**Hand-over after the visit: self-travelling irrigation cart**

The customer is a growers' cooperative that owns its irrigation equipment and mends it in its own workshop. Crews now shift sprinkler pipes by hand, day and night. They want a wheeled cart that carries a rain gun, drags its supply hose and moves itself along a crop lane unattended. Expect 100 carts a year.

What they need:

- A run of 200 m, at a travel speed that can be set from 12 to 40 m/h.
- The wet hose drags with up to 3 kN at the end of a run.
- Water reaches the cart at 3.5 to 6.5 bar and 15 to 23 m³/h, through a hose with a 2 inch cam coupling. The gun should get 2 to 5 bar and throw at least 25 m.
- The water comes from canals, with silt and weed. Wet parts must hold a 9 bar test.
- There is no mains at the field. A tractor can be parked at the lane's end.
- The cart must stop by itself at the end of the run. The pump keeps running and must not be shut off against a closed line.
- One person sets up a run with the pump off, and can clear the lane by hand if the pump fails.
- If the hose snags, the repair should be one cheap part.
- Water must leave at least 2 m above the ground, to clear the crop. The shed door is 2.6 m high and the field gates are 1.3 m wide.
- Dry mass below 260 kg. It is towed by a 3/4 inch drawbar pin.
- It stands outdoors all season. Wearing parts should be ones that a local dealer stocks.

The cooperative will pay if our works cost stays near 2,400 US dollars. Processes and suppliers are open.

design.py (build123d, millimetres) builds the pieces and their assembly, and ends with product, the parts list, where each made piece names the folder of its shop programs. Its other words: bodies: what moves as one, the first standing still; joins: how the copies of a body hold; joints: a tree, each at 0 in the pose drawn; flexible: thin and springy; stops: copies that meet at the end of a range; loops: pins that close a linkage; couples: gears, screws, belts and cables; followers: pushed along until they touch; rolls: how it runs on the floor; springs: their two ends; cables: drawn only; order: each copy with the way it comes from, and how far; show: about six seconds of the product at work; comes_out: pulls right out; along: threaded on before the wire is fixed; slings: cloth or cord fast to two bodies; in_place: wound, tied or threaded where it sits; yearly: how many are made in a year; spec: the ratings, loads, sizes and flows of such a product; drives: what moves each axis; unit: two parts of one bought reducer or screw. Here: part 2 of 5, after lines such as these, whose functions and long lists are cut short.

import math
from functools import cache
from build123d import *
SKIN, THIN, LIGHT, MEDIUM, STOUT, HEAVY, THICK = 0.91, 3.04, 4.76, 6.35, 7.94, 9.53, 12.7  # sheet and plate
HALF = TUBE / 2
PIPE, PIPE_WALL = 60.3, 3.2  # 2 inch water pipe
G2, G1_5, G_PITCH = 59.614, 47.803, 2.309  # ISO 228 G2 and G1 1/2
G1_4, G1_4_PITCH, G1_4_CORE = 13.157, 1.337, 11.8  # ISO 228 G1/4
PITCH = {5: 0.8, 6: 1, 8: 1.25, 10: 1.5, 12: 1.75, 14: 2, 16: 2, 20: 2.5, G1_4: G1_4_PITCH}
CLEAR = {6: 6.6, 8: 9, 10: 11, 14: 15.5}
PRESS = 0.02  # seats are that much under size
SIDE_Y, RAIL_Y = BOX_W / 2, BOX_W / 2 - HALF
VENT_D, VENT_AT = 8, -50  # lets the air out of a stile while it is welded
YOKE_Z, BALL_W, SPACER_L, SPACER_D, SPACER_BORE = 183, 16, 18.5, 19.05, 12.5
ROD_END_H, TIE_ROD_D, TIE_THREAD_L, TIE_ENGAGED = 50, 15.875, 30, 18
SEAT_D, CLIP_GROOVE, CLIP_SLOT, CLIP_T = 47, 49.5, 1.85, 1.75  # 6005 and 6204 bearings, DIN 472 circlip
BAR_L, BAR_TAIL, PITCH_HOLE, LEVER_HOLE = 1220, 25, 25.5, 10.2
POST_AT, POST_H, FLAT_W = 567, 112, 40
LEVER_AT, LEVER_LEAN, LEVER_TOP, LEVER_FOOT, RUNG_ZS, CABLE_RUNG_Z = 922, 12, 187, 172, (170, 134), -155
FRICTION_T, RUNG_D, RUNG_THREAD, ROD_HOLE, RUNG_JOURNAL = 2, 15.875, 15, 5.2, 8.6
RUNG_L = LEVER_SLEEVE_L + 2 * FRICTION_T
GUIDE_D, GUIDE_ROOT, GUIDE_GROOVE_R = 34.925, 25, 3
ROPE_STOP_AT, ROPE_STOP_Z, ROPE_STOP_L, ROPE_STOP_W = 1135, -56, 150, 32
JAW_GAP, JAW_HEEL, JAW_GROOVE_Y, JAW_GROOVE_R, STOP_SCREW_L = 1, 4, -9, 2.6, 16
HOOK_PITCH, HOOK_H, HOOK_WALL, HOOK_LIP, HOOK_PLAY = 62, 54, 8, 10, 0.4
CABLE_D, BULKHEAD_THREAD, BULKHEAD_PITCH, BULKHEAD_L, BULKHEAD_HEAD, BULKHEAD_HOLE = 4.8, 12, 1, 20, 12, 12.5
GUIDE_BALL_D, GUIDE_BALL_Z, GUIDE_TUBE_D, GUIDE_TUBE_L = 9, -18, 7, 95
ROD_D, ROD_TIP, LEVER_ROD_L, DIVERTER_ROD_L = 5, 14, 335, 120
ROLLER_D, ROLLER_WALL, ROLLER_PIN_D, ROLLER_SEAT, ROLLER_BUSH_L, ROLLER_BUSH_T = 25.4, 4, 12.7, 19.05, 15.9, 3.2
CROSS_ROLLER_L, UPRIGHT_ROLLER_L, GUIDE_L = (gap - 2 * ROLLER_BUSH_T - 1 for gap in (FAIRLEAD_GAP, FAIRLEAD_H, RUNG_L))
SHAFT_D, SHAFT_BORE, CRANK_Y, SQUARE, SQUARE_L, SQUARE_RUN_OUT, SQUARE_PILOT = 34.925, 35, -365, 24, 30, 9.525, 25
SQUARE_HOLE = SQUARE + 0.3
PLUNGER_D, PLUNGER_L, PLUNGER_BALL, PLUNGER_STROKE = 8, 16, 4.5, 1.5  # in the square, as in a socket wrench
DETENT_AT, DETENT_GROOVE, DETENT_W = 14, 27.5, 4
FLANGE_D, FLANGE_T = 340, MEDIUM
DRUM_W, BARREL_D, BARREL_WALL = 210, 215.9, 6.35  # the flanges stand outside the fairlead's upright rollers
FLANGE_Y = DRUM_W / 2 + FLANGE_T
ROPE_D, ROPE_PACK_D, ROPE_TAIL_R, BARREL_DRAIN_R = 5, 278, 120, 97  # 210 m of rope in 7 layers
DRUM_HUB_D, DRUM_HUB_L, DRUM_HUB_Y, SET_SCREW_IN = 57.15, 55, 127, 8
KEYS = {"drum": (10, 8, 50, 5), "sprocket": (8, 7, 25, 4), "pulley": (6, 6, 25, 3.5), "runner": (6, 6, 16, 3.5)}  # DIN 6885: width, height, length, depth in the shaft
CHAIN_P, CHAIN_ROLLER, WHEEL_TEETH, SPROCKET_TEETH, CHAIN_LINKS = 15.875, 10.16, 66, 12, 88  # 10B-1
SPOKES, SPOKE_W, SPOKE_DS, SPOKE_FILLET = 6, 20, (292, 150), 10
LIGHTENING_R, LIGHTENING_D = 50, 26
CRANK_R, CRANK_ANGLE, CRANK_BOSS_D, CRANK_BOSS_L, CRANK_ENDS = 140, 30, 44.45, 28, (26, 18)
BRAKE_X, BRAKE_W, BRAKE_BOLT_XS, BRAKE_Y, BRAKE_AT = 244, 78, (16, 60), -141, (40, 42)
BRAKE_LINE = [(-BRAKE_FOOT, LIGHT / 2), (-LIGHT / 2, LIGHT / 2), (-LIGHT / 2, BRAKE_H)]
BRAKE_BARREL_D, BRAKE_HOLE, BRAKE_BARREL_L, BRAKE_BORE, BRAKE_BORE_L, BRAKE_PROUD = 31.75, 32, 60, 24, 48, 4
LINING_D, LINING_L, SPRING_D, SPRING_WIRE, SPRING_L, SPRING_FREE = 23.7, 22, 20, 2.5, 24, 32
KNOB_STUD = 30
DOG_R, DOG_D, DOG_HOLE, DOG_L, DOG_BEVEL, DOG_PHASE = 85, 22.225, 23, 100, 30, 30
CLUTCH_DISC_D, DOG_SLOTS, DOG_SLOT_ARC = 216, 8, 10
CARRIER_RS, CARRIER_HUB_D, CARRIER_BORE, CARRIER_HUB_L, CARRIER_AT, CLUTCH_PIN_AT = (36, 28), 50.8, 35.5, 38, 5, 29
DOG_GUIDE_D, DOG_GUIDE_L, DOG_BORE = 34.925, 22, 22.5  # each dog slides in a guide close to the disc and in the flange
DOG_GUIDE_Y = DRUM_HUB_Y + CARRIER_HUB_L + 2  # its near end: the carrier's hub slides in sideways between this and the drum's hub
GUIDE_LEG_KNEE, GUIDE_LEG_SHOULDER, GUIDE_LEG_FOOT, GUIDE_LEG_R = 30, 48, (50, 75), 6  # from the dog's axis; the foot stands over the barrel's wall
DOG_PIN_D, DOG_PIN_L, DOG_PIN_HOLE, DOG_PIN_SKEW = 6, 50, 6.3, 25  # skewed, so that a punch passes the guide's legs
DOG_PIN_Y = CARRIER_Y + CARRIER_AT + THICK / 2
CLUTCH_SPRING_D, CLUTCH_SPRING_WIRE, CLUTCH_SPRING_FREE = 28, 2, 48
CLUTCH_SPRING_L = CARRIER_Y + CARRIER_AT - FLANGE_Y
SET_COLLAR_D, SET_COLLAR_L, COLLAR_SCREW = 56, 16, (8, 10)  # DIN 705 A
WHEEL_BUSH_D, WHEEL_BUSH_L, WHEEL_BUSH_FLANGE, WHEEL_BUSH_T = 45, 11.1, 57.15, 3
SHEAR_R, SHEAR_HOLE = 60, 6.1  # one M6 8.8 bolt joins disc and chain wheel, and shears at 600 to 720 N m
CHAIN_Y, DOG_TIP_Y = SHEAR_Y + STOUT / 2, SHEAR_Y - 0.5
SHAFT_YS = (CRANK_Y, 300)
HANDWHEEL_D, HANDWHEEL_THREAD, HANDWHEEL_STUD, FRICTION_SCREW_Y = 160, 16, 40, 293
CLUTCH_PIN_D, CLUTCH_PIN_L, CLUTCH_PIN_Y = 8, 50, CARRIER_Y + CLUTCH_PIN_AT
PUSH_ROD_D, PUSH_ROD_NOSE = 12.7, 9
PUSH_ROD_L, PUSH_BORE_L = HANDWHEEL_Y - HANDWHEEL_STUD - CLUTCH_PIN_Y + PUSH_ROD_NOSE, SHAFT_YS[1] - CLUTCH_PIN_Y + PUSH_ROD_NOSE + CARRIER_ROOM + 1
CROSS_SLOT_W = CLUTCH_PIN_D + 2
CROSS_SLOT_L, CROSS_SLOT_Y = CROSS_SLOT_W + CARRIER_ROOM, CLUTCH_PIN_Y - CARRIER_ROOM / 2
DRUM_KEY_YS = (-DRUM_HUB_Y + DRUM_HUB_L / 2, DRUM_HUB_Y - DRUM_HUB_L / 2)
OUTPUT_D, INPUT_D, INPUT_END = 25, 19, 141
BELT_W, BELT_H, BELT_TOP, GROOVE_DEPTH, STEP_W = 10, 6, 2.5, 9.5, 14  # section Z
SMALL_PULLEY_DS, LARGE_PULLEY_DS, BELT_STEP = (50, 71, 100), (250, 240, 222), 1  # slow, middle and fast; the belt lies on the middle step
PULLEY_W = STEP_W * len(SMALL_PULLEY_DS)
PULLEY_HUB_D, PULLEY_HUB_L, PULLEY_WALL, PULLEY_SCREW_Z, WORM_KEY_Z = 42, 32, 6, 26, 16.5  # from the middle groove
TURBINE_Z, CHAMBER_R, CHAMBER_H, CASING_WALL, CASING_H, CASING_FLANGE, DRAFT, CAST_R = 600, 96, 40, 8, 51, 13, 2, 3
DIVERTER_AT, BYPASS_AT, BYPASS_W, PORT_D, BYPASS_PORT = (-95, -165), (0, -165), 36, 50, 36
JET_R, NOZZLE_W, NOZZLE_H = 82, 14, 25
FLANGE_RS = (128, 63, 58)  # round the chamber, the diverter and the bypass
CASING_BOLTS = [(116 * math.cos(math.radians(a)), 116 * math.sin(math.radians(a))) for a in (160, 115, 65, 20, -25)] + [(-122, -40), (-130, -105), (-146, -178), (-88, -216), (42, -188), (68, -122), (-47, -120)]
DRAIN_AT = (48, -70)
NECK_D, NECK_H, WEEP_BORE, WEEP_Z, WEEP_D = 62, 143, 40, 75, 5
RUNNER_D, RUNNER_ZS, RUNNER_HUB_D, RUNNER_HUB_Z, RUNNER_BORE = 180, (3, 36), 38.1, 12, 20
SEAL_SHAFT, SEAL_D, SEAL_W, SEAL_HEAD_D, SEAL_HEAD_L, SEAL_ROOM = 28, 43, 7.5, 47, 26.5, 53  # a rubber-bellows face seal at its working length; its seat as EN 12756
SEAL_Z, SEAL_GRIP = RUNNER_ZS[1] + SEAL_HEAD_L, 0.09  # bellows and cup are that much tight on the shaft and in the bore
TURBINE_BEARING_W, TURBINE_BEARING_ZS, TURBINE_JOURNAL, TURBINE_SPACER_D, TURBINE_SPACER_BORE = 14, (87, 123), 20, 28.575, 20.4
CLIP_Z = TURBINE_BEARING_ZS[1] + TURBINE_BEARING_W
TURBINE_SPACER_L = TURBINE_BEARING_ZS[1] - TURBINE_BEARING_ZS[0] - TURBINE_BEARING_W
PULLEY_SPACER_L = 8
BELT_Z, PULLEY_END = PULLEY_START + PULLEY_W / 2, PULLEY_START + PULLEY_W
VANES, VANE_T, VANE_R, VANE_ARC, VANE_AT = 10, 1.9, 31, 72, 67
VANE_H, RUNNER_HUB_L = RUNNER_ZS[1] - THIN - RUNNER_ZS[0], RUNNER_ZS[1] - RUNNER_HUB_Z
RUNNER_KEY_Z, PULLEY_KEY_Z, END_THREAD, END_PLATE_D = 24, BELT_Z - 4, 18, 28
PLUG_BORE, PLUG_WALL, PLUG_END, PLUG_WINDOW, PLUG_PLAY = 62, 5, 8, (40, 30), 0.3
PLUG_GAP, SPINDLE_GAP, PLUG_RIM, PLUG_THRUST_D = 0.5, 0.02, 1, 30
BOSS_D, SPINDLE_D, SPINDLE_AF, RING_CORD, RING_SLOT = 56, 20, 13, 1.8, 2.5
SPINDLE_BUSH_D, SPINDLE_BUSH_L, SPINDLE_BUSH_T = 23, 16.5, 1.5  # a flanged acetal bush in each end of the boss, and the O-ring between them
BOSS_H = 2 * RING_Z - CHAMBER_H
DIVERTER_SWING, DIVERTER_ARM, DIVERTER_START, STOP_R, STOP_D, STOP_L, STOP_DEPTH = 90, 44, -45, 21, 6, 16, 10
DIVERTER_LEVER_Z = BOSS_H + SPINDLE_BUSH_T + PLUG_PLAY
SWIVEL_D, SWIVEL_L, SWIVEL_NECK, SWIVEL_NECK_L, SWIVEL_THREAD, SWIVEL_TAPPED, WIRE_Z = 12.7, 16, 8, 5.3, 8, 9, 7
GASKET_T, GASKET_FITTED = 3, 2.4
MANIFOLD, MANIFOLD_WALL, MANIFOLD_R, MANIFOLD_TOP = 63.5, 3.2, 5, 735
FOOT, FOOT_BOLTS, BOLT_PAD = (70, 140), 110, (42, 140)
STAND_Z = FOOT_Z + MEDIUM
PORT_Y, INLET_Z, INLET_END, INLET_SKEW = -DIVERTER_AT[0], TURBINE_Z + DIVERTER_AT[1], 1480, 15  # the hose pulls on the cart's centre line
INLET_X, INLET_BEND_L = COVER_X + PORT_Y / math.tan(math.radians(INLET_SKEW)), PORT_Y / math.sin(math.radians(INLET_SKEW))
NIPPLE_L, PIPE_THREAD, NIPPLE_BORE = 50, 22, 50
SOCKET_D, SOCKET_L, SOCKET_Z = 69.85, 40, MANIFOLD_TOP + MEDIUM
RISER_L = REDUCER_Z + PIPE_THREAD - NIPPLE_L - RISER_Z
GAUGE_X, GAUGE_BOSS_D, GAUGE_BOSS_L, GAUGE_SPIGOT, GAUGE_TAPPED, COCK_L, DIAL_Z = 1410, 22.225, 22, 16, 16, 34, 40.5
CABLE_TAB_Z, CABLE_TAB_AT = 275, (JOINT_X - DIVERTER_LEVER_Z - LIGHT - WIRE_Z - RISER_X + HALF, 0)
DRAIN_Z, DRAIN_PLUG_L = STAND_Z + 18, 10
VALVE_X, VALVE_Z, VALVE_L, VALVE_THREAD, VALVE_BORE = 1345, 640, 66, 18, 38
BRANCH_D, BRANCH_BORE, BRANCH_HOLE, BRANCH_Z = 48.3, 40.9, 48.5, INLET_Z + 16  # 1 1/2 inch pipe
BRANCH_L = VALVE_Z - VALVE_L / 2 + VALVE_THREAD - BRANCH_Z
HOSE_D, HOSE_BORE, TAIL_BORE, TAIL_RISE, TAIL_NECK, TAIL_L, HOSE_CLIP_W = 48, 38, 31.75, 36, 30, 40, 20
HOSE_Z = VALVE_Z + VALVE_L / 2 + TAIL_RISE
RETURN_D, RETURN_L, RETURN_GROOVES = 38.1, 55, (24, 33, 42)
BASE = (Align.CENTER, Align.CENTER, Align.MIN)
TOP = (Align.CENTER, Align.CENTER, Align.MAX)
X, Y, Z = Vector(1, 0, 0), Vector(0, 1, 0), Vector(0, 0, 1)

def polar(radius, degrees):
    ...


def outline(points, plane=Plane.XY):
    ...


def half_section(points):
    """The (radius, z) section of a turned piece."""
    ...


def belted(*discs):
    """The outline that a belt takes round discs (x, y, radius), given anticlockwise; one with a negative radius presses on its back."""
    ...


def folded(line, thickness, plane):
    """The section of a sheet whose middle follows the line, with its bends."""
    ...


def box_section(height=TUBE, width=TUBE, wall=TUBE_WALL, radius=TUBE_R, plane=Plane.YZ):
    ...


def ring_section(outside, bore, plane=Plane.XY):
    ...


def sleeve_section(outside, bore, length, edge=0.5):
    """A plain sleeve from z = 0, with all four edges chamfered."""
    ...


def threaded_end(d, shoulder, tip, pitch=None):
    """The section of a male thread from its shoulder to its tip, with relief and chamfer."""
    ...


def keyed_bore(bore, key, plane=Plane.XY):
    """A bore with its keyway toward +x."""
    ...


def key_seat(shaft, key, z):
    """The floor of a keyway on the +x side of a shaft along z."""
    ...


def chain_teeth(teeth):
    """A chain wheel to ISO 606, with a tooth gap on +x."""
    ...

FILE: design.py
def make_stop_hook():  # the rope stop is stowed in three of these
    floor, roof, wide = ROPE_STOP_Z - STOUT, -HALF - HOOK_WALL, ROPE_STOP_W + 2 * HOOK_PLAY
    with BuildPart() as hook:
        with BuildSketch() as flat:
            with Locations((0, -HALF)):
                Rectangle(wide + 2 * HOOK_WALL, HOOK_H, align=(Align.CENTER, Align.MAX))
            fillet(flat.vertices().group_by(Axis.Y)[0], 2 * HOOK_WALL)
            chamfer(flat.vertices().group_by(Axis.Y)[-1], 3)
            with Locations((0, roof)):
                Rectangle(wide, roof - floor, align=(Align.CENTER, Align.MAX), mode=Mode.SUBTRACT)
                Rectangle(wide, roof - floor - HOOK_LIP, align=(Align.MIN, Align.MAX), mode=Mode.SUBTRACT)
        extrude(amount=MEDIUM)
    return hook.part


def stop_jaw(hole, relief=0):
    """One of the two jaws that clamp the rope in a groove along their whole length; they bear on each other at the heel."""
    with BuildPart() as jaw:
        with BuildSketch():
            RectangleRounded(ROPE_STOP_L, ROPE_STOP_W, 3)
            with GridLocations(HOOK_PITCH, 0, 2, 1):
                Circle(hole / 2, mode=Mode.SUBTRACT)
        extrude(amount=STOUT)
        if relief:
            with Locations((0, -JAW_HEEL, STOUT)):
                Box(ROPE_STOP_L, ROPE_STOP_W, relief, align=TOP, mode=Mode.SUBTRACT)
        with Locations((0, JAW_GROOVE_Y, STOUT - relief + (JAW_GAP - ROPE_D) / 2 + JAW_GROOVE_R)):
            Cylinder(JAW_GROOVE_R, ROPE_STOP_L, rotation=(0, 90, 0), mode=Mode.SUBTRACT)
    return jaw.part


def make_rope_stop():  # slides on the rope, and is clamped where the run shall end, 3 m or more before the anchor
    return stop_jaw(6, JAW_GAP)


def make_stop_cap():
    return stop_jaw(CLEAR[6])


def make_guide_roller():  # the grooves of two make the eye in the trip lever through which the rope steers the cart
    outside, bore, end = GUIDE_D / 2, ROLLER_SEAT / 2, GUIDE_L / 2
    flank = Vector(GUIDE_ROOT / 2 + GUIDE_GROOVE_R, 0) + Vector(polar(GUIDE_GROOVE_R, 135))
    half = [(flank.X, flank.Y), (outside, flank.Y + outside - flank.X), (outside, end - 1), (outside - 1, end), (bore + 0.5, end), (bore, end - 0.5)]
    with BuildPart() as roller:
        with BuildSketch(Plane.XZ):
            with BuildLine():
                Polyline(*half, *[(r, -z) for r, z in half[::-1]])
                ThreePointArc((flank.X, -flank.Y), (GUIDE_ROOT / 2, 0), half[0])
            make_face()
        revolve()
    return roller.part


def make_lever_flat():
    with BuildPart() as flat:
        with BuildSketch():
            with Locations((0, -LEVER_FOOT)):
                RectangleRounded(FLAT_W, LEVER_TOP + LEVER_FOOT, 6, align=(Align.CENTER, Align.MIN))
            Circle(LEVER_HOLE / 2, mode=Mode.SUBTRACT)
            with Locations(*[(0, z) for z in RUNG_ZS]):
                Circle(CLEAR[6] / 2, mode=Mode.SUBTRACT)
            with Locations((0, CABLE_RUNG_Z)):
                Circle(CLEAR[8] / 2, mode=Mode.SUBTRACT)
        extrude(amount=LIGHT)
    return flat.part


def make_lever_rung():  # a guide roller runs on it
    with BuildPart() as rung:
        Cylinder(ROLLER_PIN_D / 2, RUNG_L, align=BASE)
        chamfer(rung.edges().filter_by(GeomType.CIRCLE), 0.5)
        with Locations(Location(), Location((0, 0, RUNG_L), (180, 0, 0))):
            add(tapped_hole(6, RUNG_THREAD), mode=Mode.SUBTRACT)
    return rung.part


def make_cable_rung():  # swivels between the flats; a set screw clamps the trip cable's rod in its cross hole
    shoulder, end, journal = RUNG_L / 2 - 0.5, RUNG_L / 2 + LIGHT + 1.5, RUNG_JOURNAL / 2
    half = [(RUNG_D / 2, shoulder), (journal, shoulder), (journal, end - 0.5), (journal - 0.5, end), (0, end)]
    with BuildPart() as rung:
        revolve(half_section([(r, -z) for r, z in half[::-1]] + half))
        Cylinder(ROD_HOLE / 2, RUNG_D, rotation=(0, 90, 0), mode=Mode.SUBTRACT)
        Cylinder(2.5, RUNG_D, rotation=(90, 0, 0), mode=Mode.SUBTRACT)
    return rung.part


# ======== Drum, clutch, brake and crank: turned pieces stand on z
def tapped_hole(d, depth, drilled=None):
    """A blind thread from z = 0 upward, with the drilled room beyond it."""
    core, drilled = (d - PITCH[d]) / 2, drilled or depth + 3 * PITCH[d]
    with BuildPart() as hole:
        revolve(half_section([(0, 0), (d / 2, 0), (d / 2, depth), (core, depth), (core, drilled), (0, drilled + 0.6 * core)]))
    return hole.part


def make_drum_shaft():  # bright 1 3/8 inch bar
    near, far = SHAFT_YS
    with BuildPart() as shaft:
        with Locations((0, 0, near)):
            Cylinder(SHAFT_D / 2, far - near, align=BASE)
        for plane in (Plane.XZ, Plane.YZ):
            with BuildSketch(plane):
                with Locations((0, near)), GridLocations(SQUARE + SHAFT_D, 0, 2, 1):
                    RectangleRounded(SHAFT_D, 2 * (SQUARE_L + SQUARE_RUN_OUT), SQUARE_RUN_OUT)
            extrude(amount=SHAFT_D, both=True, mode=Mode.SUBTRACT)
        for y in DRUM_KEY_YS:
            extrude(key_seat(SHAFT_D, "drum", y), amount=SHAFT_D, mode=Mode.SUBTRACT)
        with Locations(Location((0, 0, far), (180, 0, 0))):
            add(tapped_hole(HANDWHEEL_THREAD, HANDWHEEL_STUD + 4, PUSH_BORE_L), mode=Mode.SUBTRACT)
        with Locations((0, 0, FRICTION_SCREW_Y)):
            Cylinder(3, SHAFT_D, rotation=(0, 90, 0), align=BASE, mode=Mode.SUBTRACT)
        with BuildSketch(Plane.XZ):
            with Locations((0, CROSS_SLOT_Y)):
                SlotOverall(CROSS_SLOT_L, CROSS_SLOT_W, rotation=90)
            with Locations((0, near + DETENT_AT)):
                Circle(PLUNGER_D / 2)
        extrude(amount=SHAFT_D, both=True, mode=Mode.SUBTRACT)
    return shaft.part


def make_drum_flange():
    with BuildPart() as flange:
        extrude(ring_section(FLANGE_D, DRUM_HUB_D + 0.3), amount=FLANGE_T)
    return flange.part


def make_drive_flange():  # the far one: it takes the dogs' tails and the rope's end, and drains the barrel
    with BuildPart() as flange:
        with BuildSketch():
            add(ring_section(FLANGE_D, DRUM_HUB_D + 0.3))
            with PolarLocations(DOG_R, 2):
                Circle(DOG_BORE / 2, mode=Mode.SUBTRACT)
            with PolarLocations(BARREL_DRAIN_R, 2, 90):
                Circle(VENT_D / 2, mode=Mode.SUBTRACT)
            with Locations((0, ROPE_TAIL_R)):
                Circle(ROPE_D / 2 + 0.5, mode=Mode.SUBTRACT)
        extrude(amount=FLANGE_T)
    return flange.part


def make_dog_guide():  # reamed in line with the flange's hole in the welded drum, and greased
    with BuildPart() as guide:
        Cylinder(DOG_GUIDE_D / 2, DOG_GUIDE_L, align=BASE)
        chamfer(guide.edges().filter_by(GeomType.CIRCLE), 0.5)
        with Locations((0, 0, DOG_GUIDE_L)):
            CounterSinkHole(DOG_BORE / 2, DOG_BORE / 2 + 0.5, counter_sink_angle=90)
    return guide.part


def make_guide_leg():  # two carry each dog guide, astride the carrier; its foot on y = 0
    (heel, toe), side, low = GUIDE_LEG_FOOT, DOG_GUIDE_D / 2, DOG_GUIDE_Y - FLANGE_Y
    high = low + DOG_GUIDE_L
    with BuildPart() as leg:
        with BuildSketch() as flat:
            add(outline([(heel, 0), (toe, 0), (GUIDE_LEG_SHOULDER, high), (side, high), (side, low), (GUIDE_LEG_KNEE, low)]))
            fillet(flat.vertices().filter_by_position(Axis.X, GUIDE_LEG_KNEE, GUIDE_LEG_SHOULDER), GUIDE_LEG_R)
        extrude(amount=THICK)
    return leg.part


def make_drum_barrel():
    with BuildPart() as barrel:
        extrude(ring_section(BARREL_D, BARREL_D - 2 * BARREL_WALL), amount=DRUM_W / 2, both=True)
    return barrel.part


def make_drum_hub():  # both are reamed in line in the welded drum
    with BuildPart() as hub:
        Cylinder(DRUM_HUB_D / 2, DRUM_HUB_L, align=BASE)
        chamfer(hub.edges().filter_by(GeomType.CIRCLE), 0.5)
        Cone(SHAFT_BORE / 2 + 0.5, SHAFT_BORE / 2, 0.5, align=BASE, mode=Mode.SUBTRACT)
        extrude(keyed_bore(SHAFT_BORE, "drum"), amount=DRUM_HUB_L, mode=Mode.SUBTRACT)
        with Locations((0, 0, SET_SCREW_IN)):
            Cylinder(3, DRUM_HUB_D, rotation=(0, 90, 0), align=BASE, mode=Mode.SUBTRACT)
    return hub.part


def wheel_holes():
    """What chain wheel and clutch disc have alike: the bore, the shear bolt's hole and a ring of lightening holes."""
    with BuildSketch() as holes:
        Circle(WHEEL_BUSH_D / 2 + 0.15)
        with Locations((SHEAR_R, 0)):
            Circle(SHEAR_HOLE / 2)
        with PolarLocations(LIGHTENING_R, SPOKES, 180 / SPOKES):
            Circle(LIGHTENING_D / 2)
    return holes.sketch


def make_chain_wheel():  # 10B-1
    with BuildSketch() as windows:
        add(ring_section(*SPOKE_DS))
        with PolarLocations(0, SPOKES):
            Rectangle(SPOKE_DS[0], SPOKE_W, align=(Align.MIN, Align.CENTER), mode=Mode.SUBTRACT)
        fillet(windows.vertices(), SPOKE_FILLET)
    with BuildPart() as wheel:
        with BuildSketch():
            add(chain_teeth(WHEEL_TEETH))
            add(wheel_holes(), mode=Mode.SUBTRACT)
            add(windows.sketch, mode=Mode.SUBTRACT)
        extrude(amount=STOUT)
    return wheel.part


def make_wheel_bush():  # chain wheel and clutch disc idle on two of these while the rope is pulled off
    return flanged_bush(SHAFT_BORE, WHEEL_BUSH_D, WHEEL_BUSH_L, WHEEL_BUSH_FLANGE, WHEEL_BUSH_T)


def make_clutch_disc():
    with BuildSketch() as slot:
        with BuildLine(mode=Mode.PRIVATE) as arc:
            CenterArc((0, 0), DOG_R, -DOG_SLOT_ARC, DOG_SLOT_ARC)
        SlotArc(arc.wire(), DOG_HOLE)
    with BuildPart() as disc:
        with BuildSketch():
            Circle(CLUTCH_DISC_D / 2)
            add(wheel_holes(), mode=Mode.SUBTRACT)
            with PolarLocations(0, DOG_SLOTS, -DOG_PHASE):
                add(slot.sketch, mode=Mode.SUBTRACT)
        extrude(amount=STOUT)
    return disc.part


def make_clutch_dog():  # its tip on z = 0; the disc drives its long side, +x, and lifts it by the bevel the other way
    with BuildPart() as dog:
        Cylinder(DOG_D / 2, 2 * DOG_L)
        split(bisect_by=Plane((DOG_D / 2, 0, 0)).rotated((0, -DOG_BEVEL, 0)), keep=Keep.BOTTOM)
        with Locations(Location((0, 0, DOG_PIN_Y - DOG_TIP_Y), (0, 0, -DOG_PIN_SKEW))):
            Cylinder(DOG_PIN_HOLE / 2, DOG_D + 2, rotation=(0, 90, 0), mode=Mode.SUBTRACT)  # its pin draws it and keeps the bevel facing the right way
    return dog.part


def make_dog_carrier():  # it shifts the dogs, which float in it, and carries no torque
    middle, end = CARRIER_RS
    with BuildPart() as carrier:
        with BuildSketch():
            add(belted((-DOG_R, 0, end), (0, 0, middle), (DOG_R, 0, end), (0, 0, middle)))
            Circle(CARRIER_HUB_D / 2 + 0.15, mode=Mode.SUBTRACT)
            with PolarLocations(DOG_R, 2):
                Circle(DOG_HOLE / 2, mode=Mode.SUBTRACT)
        extrude(amount=THICK)
        with PolarLocations(DOG_R, 2), Locations(Location((0, 0, THICK / 2), (0, 0, -DOG_PIN_SKEW))):
            Cylinder(DOG_PIN_D / 2, 2 * middle, rotation=(90, 0, 0), mode=Mode.SUBTRACT)
    return carrier.part


def make_carrier_hub():
    with BuildPart() as hub:
        revolve(sleeve_section(CARRIER_HUB_D, CARRIER_BORE, CARRIER_HUB_L))
        with Locations((0, 0, CLUTCH_PIN_AT)):
            Cylinder(CLUTCH_PIN_D / 2, CARRIER_HUB_D + 2, rotation=(90, 0, 0), mode=Mode.SUBTRACT)
    return hub.part


def make_clutch_spring():  # on each dog, between flange and carrier
    with BuildPart() as spring:
        extrude(ring_section(CLUTCH_SPRING_D, CLUTCH_SPRING_D - 2 * CLUTCH_SPRING_WIRE), amount=CLUTCH_SPRING_L)
    return spring.part


def make_push_rod():  # in the shaft's bore, pinned to the carrier; the handwheel's stud turns on its end
    with BuildPart() as rod:
        Cylinder(PUSH_ROD_D / 2, PUSH_ROD_L, align=BASE)
        chamfer(rod.edges().filter_by(GeomType.CIRCLE), 1.5)
        with Locations((0, 0, PUSH_ROD_NOSE)):
            Cylinder(CLUTCH_PIN_D / 2, PUSH_ROD_D + 2, rotation=(90, 0, 0), mode=Mode.SUBTRACT)
    return rod.part


def make_crank_boss():  # slips onto the shaft's square, and is pulled off before the rope is paid out
    with BuildPart() as boss:
        Cylinder(CRANK_BOSS_D / 2, CRANK_BOSS_L, align=BASE)
        chamfer(boss.edges().filter_by(GeomType.CIRCLE), 0.5)
        Cylinder(SQUARE_PILOT / 2, CRANK_BOSS_L, align=BASE, mode=Mode.SUBTRACT)
        with Locations((0, 0, CRANK_BOSS_L)):
            Cone(SQUARE_PILOT / 2, SQUARE_PILOT / 2 + PLUNGER_STROKE, 2 * PLUNGER_STROKE, align=TOP, mode=Mode.SUBTRACT)  # leads the plunger's ball in
        with Locations((0, 0, DETENT_AT)):
            Cylinder(DETENT_GROOVE / 2, DETENT_W, mode=Mode.SUBTRACT)
            Cylinder(CLEAR[PLUNGER_D] / 2, CRANK_BOSS_D, rotation=(-90, 0, 0), align=BASE, mode=Mode.SUBTRACT)  # the plunger is screwed in and set through this
        Box(SQUARE_HOLE, SQUARE_HOLE, CRANK_BOSS_L, align=BASE, mode=Mode.SUBTRACT)
    return boss.part


def make_crank_arm():
    with BuildPart() as arm:
        with BuildSketch():
            add(belted((0, 0, CRANK_ENDS[0]), (CRANK_R, 0, CRANK_ENDS[1])))
            with Locations((CRANK_R, 0)):
                Circle(5, mode=Mode.SUBTRACT)
        extrude(amount=THICK)
    return arm.part


def make_brake_bracket():
    with BuildPart() as bracket:
        extrude(folded(BRAKE_LINE, LIGHT, Plane.YZ), amount=BRAKE_W, dir=X)
        with Locations(*[(x, -RAIL_Y - BRAKE_Y) for x in BRAKE_BOLT_XS]):
            Cylinder(CLEAR[8] / 2, LIGHT, align=BASE, mode=Mode.SUBTRACT)
        with Locations((BRAKE_AT[0], 0, BRAKE_AT[1])):
            Cylinder(BRAKE_HOLE / 2, 2 * LIGHT, rotation=(90, 0, 0), mode=Mode.SUBTRACT)
    return bracket.part


def make_brake_barrel():
    with BuildPart() as barrel:
        Cylinder(BRAKE_BARREL_D / 2, BRAKE_BARREL_L, align=BASE)
        Cylinder(BRAKE_BORE / 2, BRAKE_BORE_L, align=BASE, mode=Mode.SUBTRACT)
        chamfer(barrel.edges().filter_by_position(Axis.Z, -1, 1), 0.5)
        chamfer(barrel.edges().group_by(Axis.Z)[-1], 0.5)
        Cylinder(3, BRAKE_BARREL_L, align=BASE, mode=Mode.SUBTRACT)
    return barrel.part


def make_brake_lining():
    with BuildPart() as lining:
        Cylinder(LINING_D / 2, LINING_L, align=BASE)
        chamfer(lining.edges().filter_by(GeomType.CIRCLE), 1)
    return lining.part


def make_brake_spring():
    with BuildPart() as spring:
        extrude(ring_section(SPRING_D, SPRING_D - 2 * SPRING_WIRE), amount=SPRING_L)
    return spring.part


def make_spring_seat():
    with BuildPart() as seat:
        Cylinder(BRAKE_BORE / 2 - 0.25, LIGHT, align=BASE)
    return seat.part


# ======== Turbine: the joint face on z = 0
def nozzle_end():
    """Where the nozzle's axis touches the jet circle."""
    return polar(JET_R, math.degrees(math.atan2(DIVERTER_AT[1], DIVERTER_AT[0]) - math.acos(JET_R / math.hypot(*DIVERTER_AT))))


def casing_flange(more=0.0):
    return belted((0, 0, FLANGE_RS[0] + more), (*DIVERTER_AT, FLANGE_RS[1] + more), (*BYPASS_AT, FLANGE_RS[2] + more))


def lean(height):
    return height * math.tan(math.radians(DRAFT))


def drafted(shape, start, end):
    """A boss or pocket of the casting, which narrows with height."""
    with BuildPart() as piece:
        extrude(Pos(0, 0, start) * shape, amount=end - start, dir=Z, taper=DRAFT)
    return piece.part


def channel(start, end, width):
    return belted((*start, width / 2), (*end, width / 2))

def casing_outside(stock=0.0):
    """The casting's outer body, with that much stock on the joint face, the neck and the boss."""
    with BuildPart() as casing:
        for centre, radius in (((0, 0), CHAMBER_R), (DIVERTER_AT, PLUG_BORE / 2)):
            with Locations(centre):
                Cone(radius + CASING_WALL, radius + CASING_WALL - lean(CASING_H), CASING_H, align=BASE)
        add(drafted(channel(BYPASS_AT, DIVERTER_AT, BYPASS_W + 2 * CASING_WALL), 0, CASING_H))
        add(drafted(channel(DIVERTER_AT, nozzle_end(), NOZZLE_W + 2 * CASING_WALL), 0, NOZZLE_H + CASING_WALL))
        add(drafted(casing_flange(lean(stock)), -stock, CASING_FLANGE))
        for centre, radius, height in (((0, 0), NECK_D / 2, NECK_H), (DIVERTER_AT, BOSS_D / 2, BOSS_H)):
            with Locations(centre):
                Cone(radius + lean(height), radius - lean(stock), height + stock, align=BASE)
        for z, radius in ((CASING_FLANGE, CAST_R - 1), (CASING_H, CAST_R)):
            ledges = casing.faces().filter_by(Plane.XY).filter_by_position(Axis.Z, z - 0.1, z + 0.1)
            fillet([edge for face in ledges for wire in face.inner_wires() for edge in wire.edges()], radius)
    return casing.part


def casing_room(stock=0.0):
    """The core: chamber, nozzle and bypass, and the diverter's pocket with stock all round."""
    with BuildPart() as room:
        with Locations((0, 0, -stock)):
            Cone(CHAMBER_R + lean(stock), CHAMBER_R - lean(CHAMBER_H), CHAMBER_H + stock, align=BASE)
        fillet(room.edges().group_by(Axis.Z)[-1], CAST_R)
        with Locations((*DIVERTER_AT, -stock)):
            Cone(PLUG_BORE / 2 - 2, PLUG_BORE / 2 - 2 - lean(CHAMBER_H), CHAMBER_H, align=BASE)
        for start, end, width, height in ((BYPASS_AT, DIVERTER_AT, BYPASS_W, CHAMBER_H - 4), (nozzle_end(), DIVERTER_AT, NOZZLE_W, NOZZLE_H)):
            passage = drafted(channel(start, end, width + 2 * lean(stock)), -stock, height)
            add(passage.fillet(CAST_R, passage.edges().group_by(Axis.Z)[-1]))
    return room.part


SPOT_D, SPOT_DEPTH, WEB_HOLE, LEAD_IN = 15, 2, 32, 1


def make_turbine_casing():
    with BuildPart() as casing:
        add(casing_outside())
        add(casing_room(), mode=Mode.SUBTRACT)
        for d, start, end in ((SEAL_ROOM, CHAMBER_H, SEAL_Z), (SEAL_D, SEAL_Z, SEAL_Z + SEAL_W), (WEB_HOLE, SEAL_Z, WEEP_Z), (WEEP_BORE, WEEP_Z, NECK_H), (SEAT_D - PRESS, TURBINE_BEARING_ZS[0], NECK_H), (CLIP_GROOVE, CLIP_Z, CLIP_Z + CLIP_SLOT)):
            with Locations((0, 0, start)):
                Cylinder(d / 2, end - start, align=BASE, mode=Mode.SUBTRACT)
        with Locations((0, 0, SEAL_Z)):
            Cone(SEAL_D / 2 + LEAD_IN, SEAL_D / 2, LEAD_IN, align=BASE, mode=Mode.SUBTRACT)
        with Locations((0, 0, WEEP_Z + WEEP_D)):
            Cylinder(WEEP_D / 2, NECK_D, rotation=(90, 0, 0), align=BASE, mode=Mode.SUBTRACT)  # drains downward
        with Locations(DIVERTER_AT):
            Cylinder(PLUG_BORE / 2, CHAMBER_H, align=BASE, mode=Mode.SUBTRACT)
            Cylinder(SPINDLE_BUSH_D / 2, BOSS_H, align=BASE, mode=Mode.SUBTRACT)
            with Locations((0, 0, CHAMBER_H)):
                Cone(SPINDLE_BUSH_D / 2 + LEAD_IN, SPINDLE_BUSH_D / 2, LEAD_IN, align=BASE, mode=Mode.SUBTRACT)
            with Locations((-STOP_R, 0, BOSS_H)):
                Cylinder((STOP_D - PRESS) / 2, STOP_DEPTH + 3, align=TOP, mode=Mode.SUBTRACT)
        with Locations(*CASING_BOLTS):
            Cylinder(CLEAR[8] / 2, CASING_FLANGE, align=BASE, mode=Mode.SUBTRACT)
            with Locations((0, 0, CASING_FLANGE)):
                Cylinder(SPOT_D / 2, 2 * SPOT_DEPTH, mode=Mode.SUBTRACT)
    return casing.part


def make_runner_disc():
    with BuildPart() as disc:
        extrude(ring_section(RUNNER_D, RUNNER_HUB_D + 0.3), amount=THIN)
    return disc.part


def make_runner_hub():
    with BuildPart() as hub:
        revolve(sleeve_section(RUNNER_HUB_D, RUNNER_BORE, RUNNER_HUB_L))
        extrude(keyed_bore(RUNNER_BORE, "runner"), amount=RUNNER_HUB_L, mode=Mode.SUBTRACT)
    return hub.part


def make_runner_vane():  # rolled about z, hollow toward the jet
    with BuildPart() as vane:
        revolve(half_section([(VANE_R, 0), (VANE_R + VANE_T, 0), (VANE_R + VANE_T, VANE_H), (VANE_R, VANE_H)]), revolution_arc=VANE_ARC)
    return vane.part


TURBINE_SHAFT_ZS = (RUNNER_HUB_Z + 1, PULLEY_END - 1)


def make_turbine_shaft():  # its shoulder is 27 across, for a 6204
    (wet, dry), seat, land, journal = TURBINE_SHAFT_ZS, RUNNER_BORE / 2 - 0.01, SEAL_SHAFT / 2, TURBINE_JOURNAL / 2
    shoulder = TURBINE_BEARING_ZS[0]
    with BuildPart() as shaft:
        revolve(half_section([(0, wet), (seat - 0.5, wet), (seat, wet + 0.5), (seat, RUNNER_ZS[1]), (land - 0.7, RUNNER_ZS[1]), (land, RUNNER_ZS[1] + 2), (land, shoulder - 0.5), (land - 0.5, shoulder), (journal, shoulder), (journal, dry - 1), (journal - 1, dry), (0, dry)]))
        with Locations(Location((0, 0, wet)), Location((0, 0, dry), (180, 0, 0))):
            add(tapped_hole(8, END_THREAD), mode=Mode.SUBTRACT)
        extrude(key_seat(RUNNER_BORE, "runner", RUNNER_KEY_Z), amount=land, mode=Mode.SUBTRACT)
        extrude(key_seat(TURBINE_JOURNAL, "pulley", PULLEY_KEY_Z), amount=land, mode=Mode.SUBTRACT)
    return shaft.part


def make_end_plate():  # draws runner, pulley or lever onto its shaft
    with BuildPart() as plate:
        extrude(ring_section(END_PLATE_D, CLEAR[8] - 0.5), amount=LIGHT)
    return plate.part


def make_turbine_spacer():
    with BuildPart() as spacer:
        extrude(ring_section(TURBINE_SPACER_D, TURBINE_SPACER_BORE), amount=TURBINE_SPACER_L)
    return spacer.part


def make_pulley_spacer():
    with BuildPart() as spacer:
        extrude(ring_section(TURBINE_SPACER_D, TURBINE_SPACER_BORE), amount=PULLEY_SPACER_L)
    return spacer.part


BELT_FLANK = math.tan(math.radians(20))
GROOVE_FLOOR = BELT_W - 2 * GROOVE_DEPTH * BELT_FLANK


def pulley_steps(pitch_ds):
    """Each step's outer radius and the middle of its groove, the largest first."""
    return [(d / 2 + BELT_TOP, (k + 0.5) * STEP_W - PULLEY_W / 2) for k, d in enumerate(sorted(pitch_ds, reverse=True))]


def pulley_rim(pitch_ds):
    """The section of the steps with their Z grooves, from one face to the other."""
    half = [(0, STEP_W / 2), (0, BELT_W / 2), (GROOVE_DEPTH, GROOVE_FLOOR / 2)]
    return [(top - depth, z + way * aside) for top, z in pulley_steps(pitch_ds) for way in (-1, 1) for depth, aside in half[::-way]]


def make_small_pulley():
    with BuildPart() as pulley:
        revolve(half_section([(0, -PULLEY_W / 2), *pulley_rim(SMALL_PULLEY_DS), (0, PULLEY_W / 2)]))
        extrude(keyed_bore(TURBINE_JOURNAL, "pulley"), amount=PULLEY_W, both=True, mode=Mode.SUBTRACT)
    return pulley.part


def pulley_hollow():
    """The large pulley's cast inside, from the hub's end to the mouth."""
    hub, web = PULLEY_HUB_D / 2, PULLEY_W / 2 - PULLEY_WALL
    mouth, _, floor = (top - GROOVE_DEPTH - PULLEY_WALL for top, _ in pulley_steps(LARGE_PULLEY_DS))
    return [(0, 0), (hub - 1, 0), (hub, web - CAST_R), (hub + CAST_R, web), (floor - CAST_R, web), (floor, web - CAST_R), (mouth + 2, -PULLEY_W / 2)]


def make_large_pulley():  # a bell over the gearbox's nose
    hub = PULLEY_HUB_D / 2
    with BuildPart() as pulley:
        revolve(half_section([*pulley_hollow(), *pulley_rim(LARGE_PULLEY_DS), (hub, PULLEY_W / 2), (hub, PULLEY_HUB_L - 0.5), (hub - 0.5, PULLEY_HUB_L), (0, PULLEY_HUB_L)]))
        extrude(keyed_bore(INPUT_D, "pulley"), amount=PULLEY_HUB_L, mode=Mode.SUBTRACT)
        with Locations((0, 0, PULLEY_SCREW_Z)):
            Cylinder(3, 2 * hub, rotation=(0, 90, 0), align=BASE, mode=Mode.SUBTRACT)
    return pulley.part


SPINDLE_END = DIVERTER_LEVER_Z + LIGHT - 0.3


def make_diverter_plug():  # its window faces the nozzle or the bypass
    outside, inside, spindle = PLUG_BORE / 2 - PLUG_GAP, PLUG_BORE / 2 - PLUG_WALL, SPINDLE_D / 2 - SPINDLE_GAP
    thrust = CHAMBER_H - SPINDLE_BUSH_T
    back = thrust - PLUG_RIM
    with BuildPart() as plug:
        revolve(half_section([(0, CHAMBER_H - PLUG_END), (inside, CHAMBER_H - PLUG_END), (inside, PLUG_RIM), (outside, PLUG_RIM), (outside, back - 1), (outside - 1, back),
                              (PLUG_THRUST_D / 2, back), (PLUG_THRUST_D / 2, thrust), (spindle, thrust), (spindle, SPINDLE_END - LEAD_IN), (spindle - LEAD_IN, SPINDLE_END), (0, SPINDLE_END)]))
        with Locations(Rotation(0, 0, -DIVERTER_START)):
            Box(PLUG_BORE, *PLUG_WINDOW, align=(Align.MIN, Align.CENTER, Align.MIN), mode=Mode.SUBTRACT)
        with Locations(*[(0, side * (SPINDLE_AF + SPINDLE_D) / 2, DIVERTER_LEVER_Z) for side in (-1, 1)]):
            Box(SPINDLE_D, SPINDLE_D, LIGHT, align=BASE, mode=Mode.SUBTRACT)
        with Locations(Location((0, 0, SPINDLE_END), (180, 0, 0))):
            add(tapped_hole(8, END_THREAD), mode=Mode.SUBTRACT)
    return plug.part


def make_diverter_lever():
    with BuildSketch() as hole:
        Circle(SPINDLE_D / 2 + 0.1)
        Rectangle(2 * SPINDLE_D, SPINDLE_AF + 0.2, mode=Mode.INTERSECT)
    play = 0.15
    swing = DIVERTER_SWING - 2 * math.degrees(play / STOP_R)
    with BuildPart() as lever:
        with BuildSketch():
            add(belted((0, 0, STOP_R + 10), (DIVERTER_ARM, 0, 11)))
            add(hole.sketch, mode=Mode.SUBTRACT)
            with BuildLine(mode=Mode.PRIVATE) as slot:
                CenterArc((0, 0), STOP_R, 180 - swing / 2, swing)
            SlotArc(slot.wire(), STOP_D + 2 * play, mode=Mode.SUBTRACT)
            with Locations((DIVERTER_ARM, 0)):
                Circle(SWIVEL_NECK / 2 + play, mode=Mode.SUBTRACT)
        extrude(amount=LIGHT)
    return lever.part


def make_wire_swivel():  # turns in the diverter's lever; a set screw clamps the trip cable's rod in its cross hole
    body, neck, tip = SWIVEL_D / 2, SWIVEL_NECK / 2, -SWIVEL_NECK_L - SWIVEL_THREAD
    with BuildPart() as swivel:
        revolve(half_section([(0, tip), *threaded_end(6, -SWIVEL_NECK_L, tip)[::-1], (neck, -SWIVEL_NECK_L), (neck, 0), (body, 0), (body, SWIVEL_L - 0.5), (body - 0.5, SWIVEL_L), (0, SWIVEL_L)]))
        with Locations(Location((0, 0, SWIVEL_L), (180, 0, 0))):
            add(tapped_hole(5, SWIVEL_TAPPED), mode=Mode.SUBTRACT)
        with Locations((0, 0, WIRE_Z)):
            Cylinder(ROD_HOLE / 2, SWIVEL_D, rotation=(0, 90, 0), mode=Mode.SUBTRACT)
    return swivel.part


def ported(bolt, chamber):
    with BuildSketch() as flat:
        add(casing_flange())
        for centre, d in (((0, 0), chamber), (DIVERTER_AT, PORT_D), (BYPASS_AT, BYPASS_PORT), *[(centre, bolt) for centre in CASING_BOLTS]):
            with Locations(centre):
                Circle(d / 2, mode=Mode.SUBTRACT)
    return flat.sketch


def make_turbine_cover():
    with BuildPart() as cover:
        extrude(ported(8, PORT_D), amount=HEAVY)
        with Locations(DRAIN_AT):
            Cylinder(G1_4 / 2, HEAVY, align=BASE, mode=Mode.SUBTRACT)  # flushes and drains the chamber
    return cover.part


def make_turbine_gasket():
    with BuildPart() as gasket:
        extrude(ported(CLEAR[8], 2 * CHAMBER_R), amount=GASKET_T)
    return gasket.part


# ======== Pipework
MANIFOLD_PORTS = [(z - STAND_Z, side, d) for z, side, d in ((TURBINE_Z, 1, PORT_D), (TURBINE_Z + BYPASS_AT[1], 1, BYPASS_PORT), (HOSE_Z, -1, TAIL_BORE), (DRAIN_Z, -1, GAUGE_SPIGOT))]  # in the front wall, or the back


def make_manifold():
    with BuildPart() as manifold:
        extrude(box_section(MANIFOLD, MANIFOLD, MANIFOLD_WALL, MANIFOLD_R), amount=MANIFOLD_TOP - STAND_Z)
        for x, side, d in MANIFOLD_PORTS:
            with Locations((x, 0, side * MANIFOLD / 2)):
                Cylinder(d / 2, MANIFOLD, mode=Mode.SUBTRACT)
    return manifold.part


def make_manifold_cap():
    with BuildPart() as cap:
        with BuildSketch():
            RectangleRounded(80, 80, 8)
            Circle(PORT_D / 2, mode=Mode.SUBTRACT)
        extrude(amount=MEDIUM)
    return cap.part


def make_pipe_foot():
    with BuildPart() as foot:
        with BuildSketch():
            RectangleRounded(*FOOT, 6)
            with GridLocations(0, FOOT_BOLTS, 1, 2):
                SlotOverall(CLEAR[10] + 6, CLEAR[10] + 1, mode=Mode.SUBTRACT)
        extrude(amount=MEDIUM)
    return foot.part


def make_pipe_stand():  # leads the hose's drag into the frame
    high = INLET_Z - PIPE / 2 - STAND_Z
    with BuildPart() as stand:
        extrude(outline([(-30, 0), (30, 0), (45, high), (-45, high)]), amount=MEDIUM)
    return stand.part


def make_cable_tab():
    with BuildPart() as tab:
        with BuildSketch():
            add(belted((0, -24, 0), (0, 24, 0), (*CABLE_TAB_AT, 14)))
            with Locations(CABLE_TAB_AT):
                Circle(BULKHEAD_HOLE / 2, mode=Mode.SUBTRACT)
        extrude(amount=LIGHT)
    return tab.part


def mitred_pipe(length, start, end):
    """A pipe along z whose ends lean so many degrees, rising toward +x."""
    with BuildPart() as pipe:
        extrude(ring_section(PIPE, PIPE - 2 * PIPE_WALL, Plane.XY.offset(-PIPE)), amount=length + 2 * PIPE)
        split(bisect_by=Plane.XY.rotated((0, -start, 0)), keep=Keep.TOP)
        split(bisect_by=Plane.XY.offset(length).rotated((0, -end, 0)), keep=Keep.BOTTOM)
    return pipe.part


def make_inlet_bend():
    return mitred_pipe(INLET_BEND_L, INLET_SKEW, INLET_SKEW / 2)


INLET_PORTS = [(GAUGE_X - INLET_X, GAUGE_SPIGOT), (VALVE_X - INLET_X, BRANCH_HOLE)]


def make_inlet_pipe():
    with BuildPart() as pipe:
        add(mitred_pipe(INLET_END - INLET_X, -INLET_SKEW / 2, 0))
        for z, d in INLET_PORTS:
            with Locations((0, 0, z)):
                Cylinder(d / 2, PIPE, rotation=(90, 0, 0), align=BASE, mode=Mode.SUBTRACT)
    return pipe.part


BRANCH_SHOULDER = BRANCH_L - VALVE_THREAD - 6


def make_valve_branch():  # G1 1/2 male
    bore = BRANCH_BORE / 2
    with BuildPart() as branch:
        revolve(half_section([(bore, 0), (BRANCH_D / 2, 0), (BRANCH_D / 2, BRANCH_SHOULDER), *threaded_end(G1_5, BRANCH_SHOULDER, BRANCH_L, G_PITCH), (bore, BRANCH_L)]))
    return branch.part


RETURN_GROOVE_D, RETURN_GROOVE_W = RETURN_D - 2, 4


def make_return_tail():  # for a 38 mm hose
    with BuildPart() as tail:
        extrude(ring_section(RETURN_D, TAIL_BORE), amount=RETURN_L)
        chamfer(tail.edges().group_by(Axis.Z)[-1].sort_by(SortBy.RADIUS)[-1], 1.5)
        for z in RETURN_GROOVES:
            extrude(ring_section(RETURN_D, RETURN_GROOVE_D, Plane.XY.offset(z)), amount=RETURN_GROOVE_W, mode=Mode.SUBTRACT)
    return tail.part


def make_riser_pipe():
    with BuildPart() as pipe:
        extrude(ring_section(PIPE, PIPE - 2 * PIPE_WALL), amount=RISER_L)
    return pipe.part


def make_weld_nipple():  # G2 male
    bore = NIPPLE_BORE / 2
    with BuildPart() as nipple:
        revolve(half_section([(bore, 0), (PIPE / 2, 0), (PIPE / 2, NIPPLE_L - PIPE_THREAD - 4), *threaded_end(G2, NIPPLE_L - PIPE_THREAD - 4, NIPPLE_L, G_PITCH), (bore, NIPPLE_L)]))
    return nipple.part


SOCKET_RELIEF, SOCKET_RELIEF_D = 5, 60.5


def make_riser_socket():  # G2 female
    floor, outside = SOCKET_L - PIPE_THREAD - SOCKET_RELIEF, SOCKET_D / 2
    with BuildPart() as socket:
        revolve(half_section([(PORT_D / 2, 0), (outside, 0), (outside, SOCKET_L - 1), (outside - 1, SOCKET_L), (G2 / 2, SOCKET_L), (G2 / 2, floor + SOCKET_RELIEF), (SOCKET_RELIEF_D / 2, floor + SOCKET_RELIEF), (SOCKET_RELIEF_D / 2, floor), (PORT_D / 2, floor)]))
    return socket.part


def make_gauge_boss():  # G1/4 female
    spigot, outside = GAUGE_SPIGOT / 2 - 0.05, GAUGE_BOSS_D / 2
    with BuildPart() as boss:
        revolve(half_section([(G1_4_CORE / 2, -4), (spigot, -4), (spigot, 0), (outside, 0), (outside, GAUGE_BOSS_L - 0.5), (outside - 0.5, GAUGE_BOSS_L), (G1_4 / 2, GAUGE_BOSS_L), (G1_4 / 2, GAUGE_BOSS_L - GAUGE_TAPPED), (G1_4_CORE / 2, GAUGE_BOSS_L - GAUGE_TAPPED)]))
    return boss.part


# ======== Standard parts
HEXAGON = {6: (10, 4, 5.2, 3.2), 8: (13, 5.3, 6.8, 4), 10: (16, 6.4, 8.4, 5), 12: (18, 7.5, 10.8, 6), 14: (21, 8.8, 12.8, 7), 16: (24, 10, 14.8, 8), 20: (30, 12.5, 18, 10)}  # across flats; height of head, nut and thin nut
WASHER = {8: (8.4, 16, 1.6), 10: (10.5, 20, 2), 12: (13, 24, 2.5), 14: (15, 28, 2.5), 20: (21, 34, 3)}  # ISO 7089; M20 as ISO 7092


@cache
def hexagon(flats, height):
    corner = flats / math.sqrt(3)
    edge = 0.8 * (corner - flats / 2)
    with BuildPart() as head:
        with BuildSketch():
            RegularPolygon(flats / 2, 6, major_radius=False)
        extrude(amount=height)
        revolve(half_section([(0, 0), (flats / 2 - 0.01, 0), (corner + 0.01, edge), (corner + 0.01, height - edge), (flats / 2 - 0.01, height), (0, height)]), mode=Mode.INTERSECT)
    return head.part


def shank(d, length):
    return half_section([(0, -length), (d / 2 - 0.6, -length), (d / 2, 0.6 - length), (d / 2, 0), (0, 0)])


def hex_socket(flats, z):
    with BuildSketch(Plane.XY.offset(z)) as socket:
        RegularPolygon(flats / 2, 6, major_radius=False)
    return socket.sketch


@cache
def hex_bolt(d, length):  # ISO 4014 and 4017
    with BuildPart() as bolt:
        add(hexagon(*HEXAGON[d][:2]))
        revolve(shank(d, length))
    return bolt.part


@cache
def cap_screw(d, length):  # ISO 4762
    with BuildPart() as screw:
        Cylinder({6: 5, 8: 6.5}[d], d, align=BASE)
        revolve(shank(d, length))
        extrude(hex_socket({6: 5, 8: 6}[d], d), amount=-0.55 * d, mode=Mode.SUBTRACT)
    return screw.part


@cache
def button_screw(length):  # ISO 7380 M6
    with BuildPart() as screw:
        with BuildSketch(Plane.XZ):
            with BuildLine():
                Polyline((2.4, 3.3), (0, 3.3), (0, 0), (5.25, 0), (5.25, 0.5))
                RadiusArc((5.25, 0.5), (2.4, 3.3), -5.6)
            make_face()
        revolve()
        revolve(shank(6, length))
        extrude(hex_socket(4, 3.3), amount=-2.1, mode=Mode.SUBTRACT)
    return screw.part


@cache
def set_screw(d, length):  # ISO 4026
    with BuildPart() as screw:
        revolve(shank(d, length))
        extrude(hex_socket(d / 2, 0), amount=-2.5, mode=Mode.SUBTRACT)
    return screw.part


SHOULDER = {20: (16, 22, 30, 14, 10), 16: (12, 18, 24, 10, 8)}  # thread, its length, head, its height, socket


@cache
def shoulder_screw(d, length):  # head and thread as ISO 7379; the shoulder's end on z = 0
    thread, below, head, high, socket = SHOULDER[d]
    with BuildPart() as screw:
        revolve(half_section([(0, 0), (d / 2 - 0.5, 0), (d / 2 - 0.02, 0.5), (d / 2 - 0.02, length), (head / 2, length), (head / 2, length + high - 1), (head / 2 - 1, length + high), (0, length + high)]))
        revolve(shank(thread, below))
        extrude(hex_socket(socket, length + high), amount=-0.6 * high, mode=Mode.SUBTRACT)
    return screw.part


@cache
def lock_nut(d):  # ISO 7040
    flats, _, high, _ = HEXAGON[d]
    with BuildPart() as nut:
        add(hexagon(flats, high))
        with Locations((0, 0, high)):
            Cone(0.47 * flats, 0.4 * flats, 0.3 * d, align=BASE)
        Cylinder(d / 2, 2 * high, align=BASE, mode=Mode.SUBTRACT)
    return nut.part


@cache
def thin_nut(d):  # ISO 4035
    with BuildPart() as nut:
        add(hexagon(HEXAGON[d][0], HEXAGON[d][3]))
        Cylinder(d / 2, d, align=BASE, mode=Mode.SUBTRACT)
    return nut.part


@cache
def washer(bore, outside, thickness):
    with BuildPart() as ring:
        extrude(ring_section(outside, bore), amount=thickness)
    return ring.part


@cache
def dowel(d, length):
    with BuildPart() as pin:
        Cylinder(d / 2 + 0.005, length, align=BASE)  # m6
        chamfer(pin.edges().filter_by(GeomType.CIRCLE), 0.6)
    return pin.part


@cache
def parallel_key(key):  # DIN 6885 A
    width, height, length, _ = KEYS[key]
    with BuildPart() as bar:
        with BuildSketch():
            SlotOverall(length, width)
        extrude(amount=height)
    return bar.part


@cache
def flanged_bush(bore, outside, length, flange, thickness):
    with BuildPart() as bush:
        revolve(half_section([(bore / 2, thickness - length), (outside / 2 - 0.6, thickness - length), (outside / 2, thickness - length + 0.6), (outside / 2, 0), (flange / 2, 0), (flange / 2, thickness), (bore / 2 + 0.6, thickness), (bore / 2, thickness - 0.6)]))
    return bush.part


@cache
def inner_ring(bore, width):
    return washer(bore, bore + 0.32 * (SEAT_D - bore), width)


@cache
def outer_ring(bore, width):  # with the balls and both seals
    race = 0.32 * (SEAT_D - bore)
    with BuildPart() as ring:
        extrude(ring_section(SEAT_D, bore + race + 0.1), amount=width)
        with Locations((0, 0, 0), (0, 0, width)):
            Cylinder((SEAT_D - race) / 2, 0.6, mode=Mode.SUBTRACT)
    return ring.part


@cache
def circlip():  # DIN 472 47 x 1.75
    outer, band, gap = CLIP_GROOVE / 2, 4.4, 7.3
    with BuildPart() as ring:
        with BuildSketch():
            Circle(outer)
            with Locations((0, -0.2 * band)):
                Circle(outer - 0.8 * band, mode=Mode.SUBTRACT)
            with GridLocations(gap + 5.4, 0, 2, 1), Locations((0, -outer + 4.4)):
                Circle(2.6)
                Circle(1.25, mode=Mode.SUBTRACT)
            Rectangle(gap, 2 * outer, align=(Align.CENTER, Align.MAX), mode=Mode.SUBTRACT)
        extrude(amount=CLIP_T)
    return ring.part


@cache
def disc_spring(outside, bore, thickness, free, fitted):  # DIN 2093, pressed from its free height to the fitted one
    with BuildPart() as disc:
        revolve(half_section([(outside / 2, 0), (outside / 2, thickness), (bore / 2, fitted), (bore / 2, fitted - thickness)]))
    return disc.part


def make_set_collar():  # DIN 705 A
    with BuildPart() as collar:
        extrude(ring_section(SET_COLLAR_D, SHAFT_BORE), amount=SET_COLLAR_L / 2, both=True)
        Cylinder(COLLAR_SCREW[0] / 2, SET_COLLAR_D, rotation=(0, 90, 0), align=BASE, mode=Mode.SUBTRACT)
    return collar.part


def spring_pin(d, length, wall):  # ISO 8752
    with BuildPart() as pin:
        Cylinder(d / 2, length, align=TOP)
        chamfer(pin.edges().filter_by(GeomType.CIRCLE), 1.2 * wall, wall / 2)
        Cylinder(d / 2 - wall, length, align=TOP, mode=Mode.SUBTRACT)
        Box(0.12 * d, d, length, align=(Align.CENTER, Align.MAX, Align.MAX), mode=Mode.SUBTRACT)
    return pin.part


def make_clutch_pin():
    return spring_pin(CLUTCH_PIN_D, CLUTCH_PIN_L, 1.5)


def make_dog_pin():
    return spring_pin(DOG_PIN_D, DOG_PIN_L, 1.2)


FRICTION_SCREW_L, FRICTION_TIP = 8, (3, 1.6)


def make_friction_screw():  # its nylon tip, on z = 0, keeps the handwheel where it is left
    d, high = FRICTION_TIP
    with BuildPart() as screw:
        Cylinder(d / 2, high, align=BASE)
        with Locations((0, 0, FRICTION_SCREW_L)):
            add(set_screw(6, FRICTION_SCREW_L - high))
    return screw.part


def make_plunger_body():  # its nose on z = 0
    with BuildPart() as body:
        Cylinder(PLUNGER_D / 2, PLUNGER_L, align=TOP)
        chamfer(body.edges().filter_by(GeomType.CIRCLE), 0.6)
        Cylinder(PLUNGER_BALL / 2 - 0.03, 1, align=TOP, mode=Mode.SUBTRACT)  # rolled in, to keep the ball
        with Locations((0, 0, -0.25)):
            Cylinder(PLUNGER_BALL / 2 + 0.05, 0.6 * PLUNGER_L, align=TOP, mode=Mode.SUBTRACT)
        with Locations((0, 0, -PLUNGER_L)):
            Box(2 * PLUNGER_D, 1.2, 1.5, align=BASE, mode=Mode.SUBTRACT)
    return body.part


def make_plunger_ball():
    with BuildPart() as ball:
        with Locations((0, 0, PLUNGER_STROKE - PLUNGER_BALL / 2)):
            Sphere(PLUNGER_BALL / 2)
    return ball.part


def make_drain_plug():  # DIN 906
    with BuildPart() as plug:
        revolve(shank(G1_4, DRAIN_PLUG_L))
        extrude(hex_socket(7, 0), amount=-5, mode=Mode.SUBTRACT)
    return plug.part


def make_seal_head():  # bellows, spring and face ring: it turns with the shaft, and its spring bears on the runner
    land, outside, face = (SEAL_SHAFT - SEAL_GRIP) / 2, SEAL_HEAD_D / 2, SEAL_HEAD_L
    with BuildPart() as head:
        revolve(half_section([(land, 0), (outside - 2, 0), (outside - 2, 6), (outside, 6), (outside, face - 3), (land + 5, face - 3), (land + 5, face), (land + 2, face), (land + 2, 8), (land, 8)]))
    return head.part


def make_seal_seat():  # its rubber cup is squeezed in the bore, and the seal's spring keeps it against the shoulder
    return washer(SEAL_SHAFT + 2, SEAL_D + SEAL_GRIP, SEAL_W)


def make_o_ring():
    with BuildPart() as ring:
        Torus((SPINDLE_D + RING_CORD) / 2, RING_CORD / 2)
    return ring.part


def make_rod_end_body():  # the ball's bore along z, the shank toward +x
    with BuildPart() as body:
        Cylinder(16, 12)
        fillet(body.edges().filter_by(GeomType.CIRCLE), 1.8)
        with Locations(Location((ROD_END_H, 0, 0), (0, -90, 0))):
            Cylinder(8.75, ROD_END_H - 13, align=BASE)
            add(hexagon(19, 6.5))
            Cylinder(6, 22, align=BASE, mode=Mode.SUBTRACT)
        Sphere(11.15, mode=Mode.SUBTRACT)
    return body.part


def make_rod_end_ball():
    with BuildPart() as ball:
        Sphere(11.115)
        Cylinder(12, BALL_W, mode=Mode.INTERSECT)
        Cylinder(6, BALL_W, mode=Mode.SUBTRACT)
    return ball.part


def make_cable_bulkhead():  # crimped on each end of the trip cable's sheath
    with BuildPart() as fitting:
        add(hexagon(19, BULKHEAD_HEAD))
        revolve(shank(BULKHEAD_THREAD, BULKHEAD_L))
        Cylinder(ROD_HOLE / 2, 2 * BULKHEAD_L, mode=Mode.SUBTRACT)
        with Locations((0, 0, GUIDE_BALL_Z)):
            Sphere(GUIDE_BALL_D / 2 + 0.05, mode=Mode.SUBTRACT)
    return fitting.part


def make_cable_guide():  # about its ball
    with BuildPart() as guide:
        Sphere(GUIDE_BALL_D / 2)
        Cylinder(GUIDE_TUBE_D / 2, GUIDE_TUBE_L, align=BASE)
        Cylinder(ROD_D / 2 + 0.05, 2 * GUIDE_TUBE_L, mode=Mode.SUBTRACT)
    return guide.part


def cable_rod(length):
    """Swaged on the cable's core; it is clamped at z = 0, and its guide lies toward +z."""
    with BuildPart() as rod:
        with Locations((0, 0, -ROD_TIP)):
            Cylinder(ROD_D / 2, length, align=BASE)
        chamfer(rod.edges().filter_by(GeomType.CIRCLE), 0.5)
    return rod.part


def make_star_knob():  # DIN 6336 32, M6 stud
    with BuildPart() as knob:
        with BuildSketch(Plane.XY.offset(10)):
            Circle(16)
            with PolarLocations(18, 7):
                Circle(5, mode=Mode.SUBTRACT)
        extrude(amount=11)
        Cylinder(6, 10, align=BASE)
        revolve(shank(6, KNOB_STUD))
    return knob.part


def make_clutch_handwheel():  # a solid disc: no spoke can catch a hand
    rim, grip, dish = HANDWHEEL_D / 2, 9, 34
    with BuildPart() as wheel:
        revolve(half_section([(0, 0), (16, 0), (16, dish - 16), (rim - grip, dish - 3), (rim - grip, dish + 2), (16, dish - 10), (0, dish - 10)]))
        with Locations((0, 0, dish)):
            Torus(rim - grip, grip)
        revolve(shank(HANDWHEEL_THREAD, HANDWHEEL_STUD))
    return wheel.part


def make_handle_spindle():
    with BuildPart() as spindle:
        add(hexagon(17, 6))
        revolve(half_section([(0, 6), (6, 6), (6, 80), (8, 80), (8, 84), (0, 84)]))
        revolve(shank(10, THICK))
    return spindle.part


def make_handle_grip():
    with BuildPart() as grip:
        revolve(half_section([(6.1, 6.3), (12, 6.3), (15, 40), (15, 90), (8.3, 90), (8.3, 79.8), (6.1, 79.8)]))
        fillet(grip.edges().filter_by(GeomType.CIRCLE).group_by(Axis.Z)[-1].sort_by(SortBy.RADIUS)[-1], 5)
    return grip.part


# ======== Bought units: bearings, chain, belt and gearbox
BLOCK_SEAT, BLOCK_RACE, BLOCK_RIM, BLOCK_HUB, BLOCK_SCREW_Z = 72, 62, 46.1, 45.4, 20
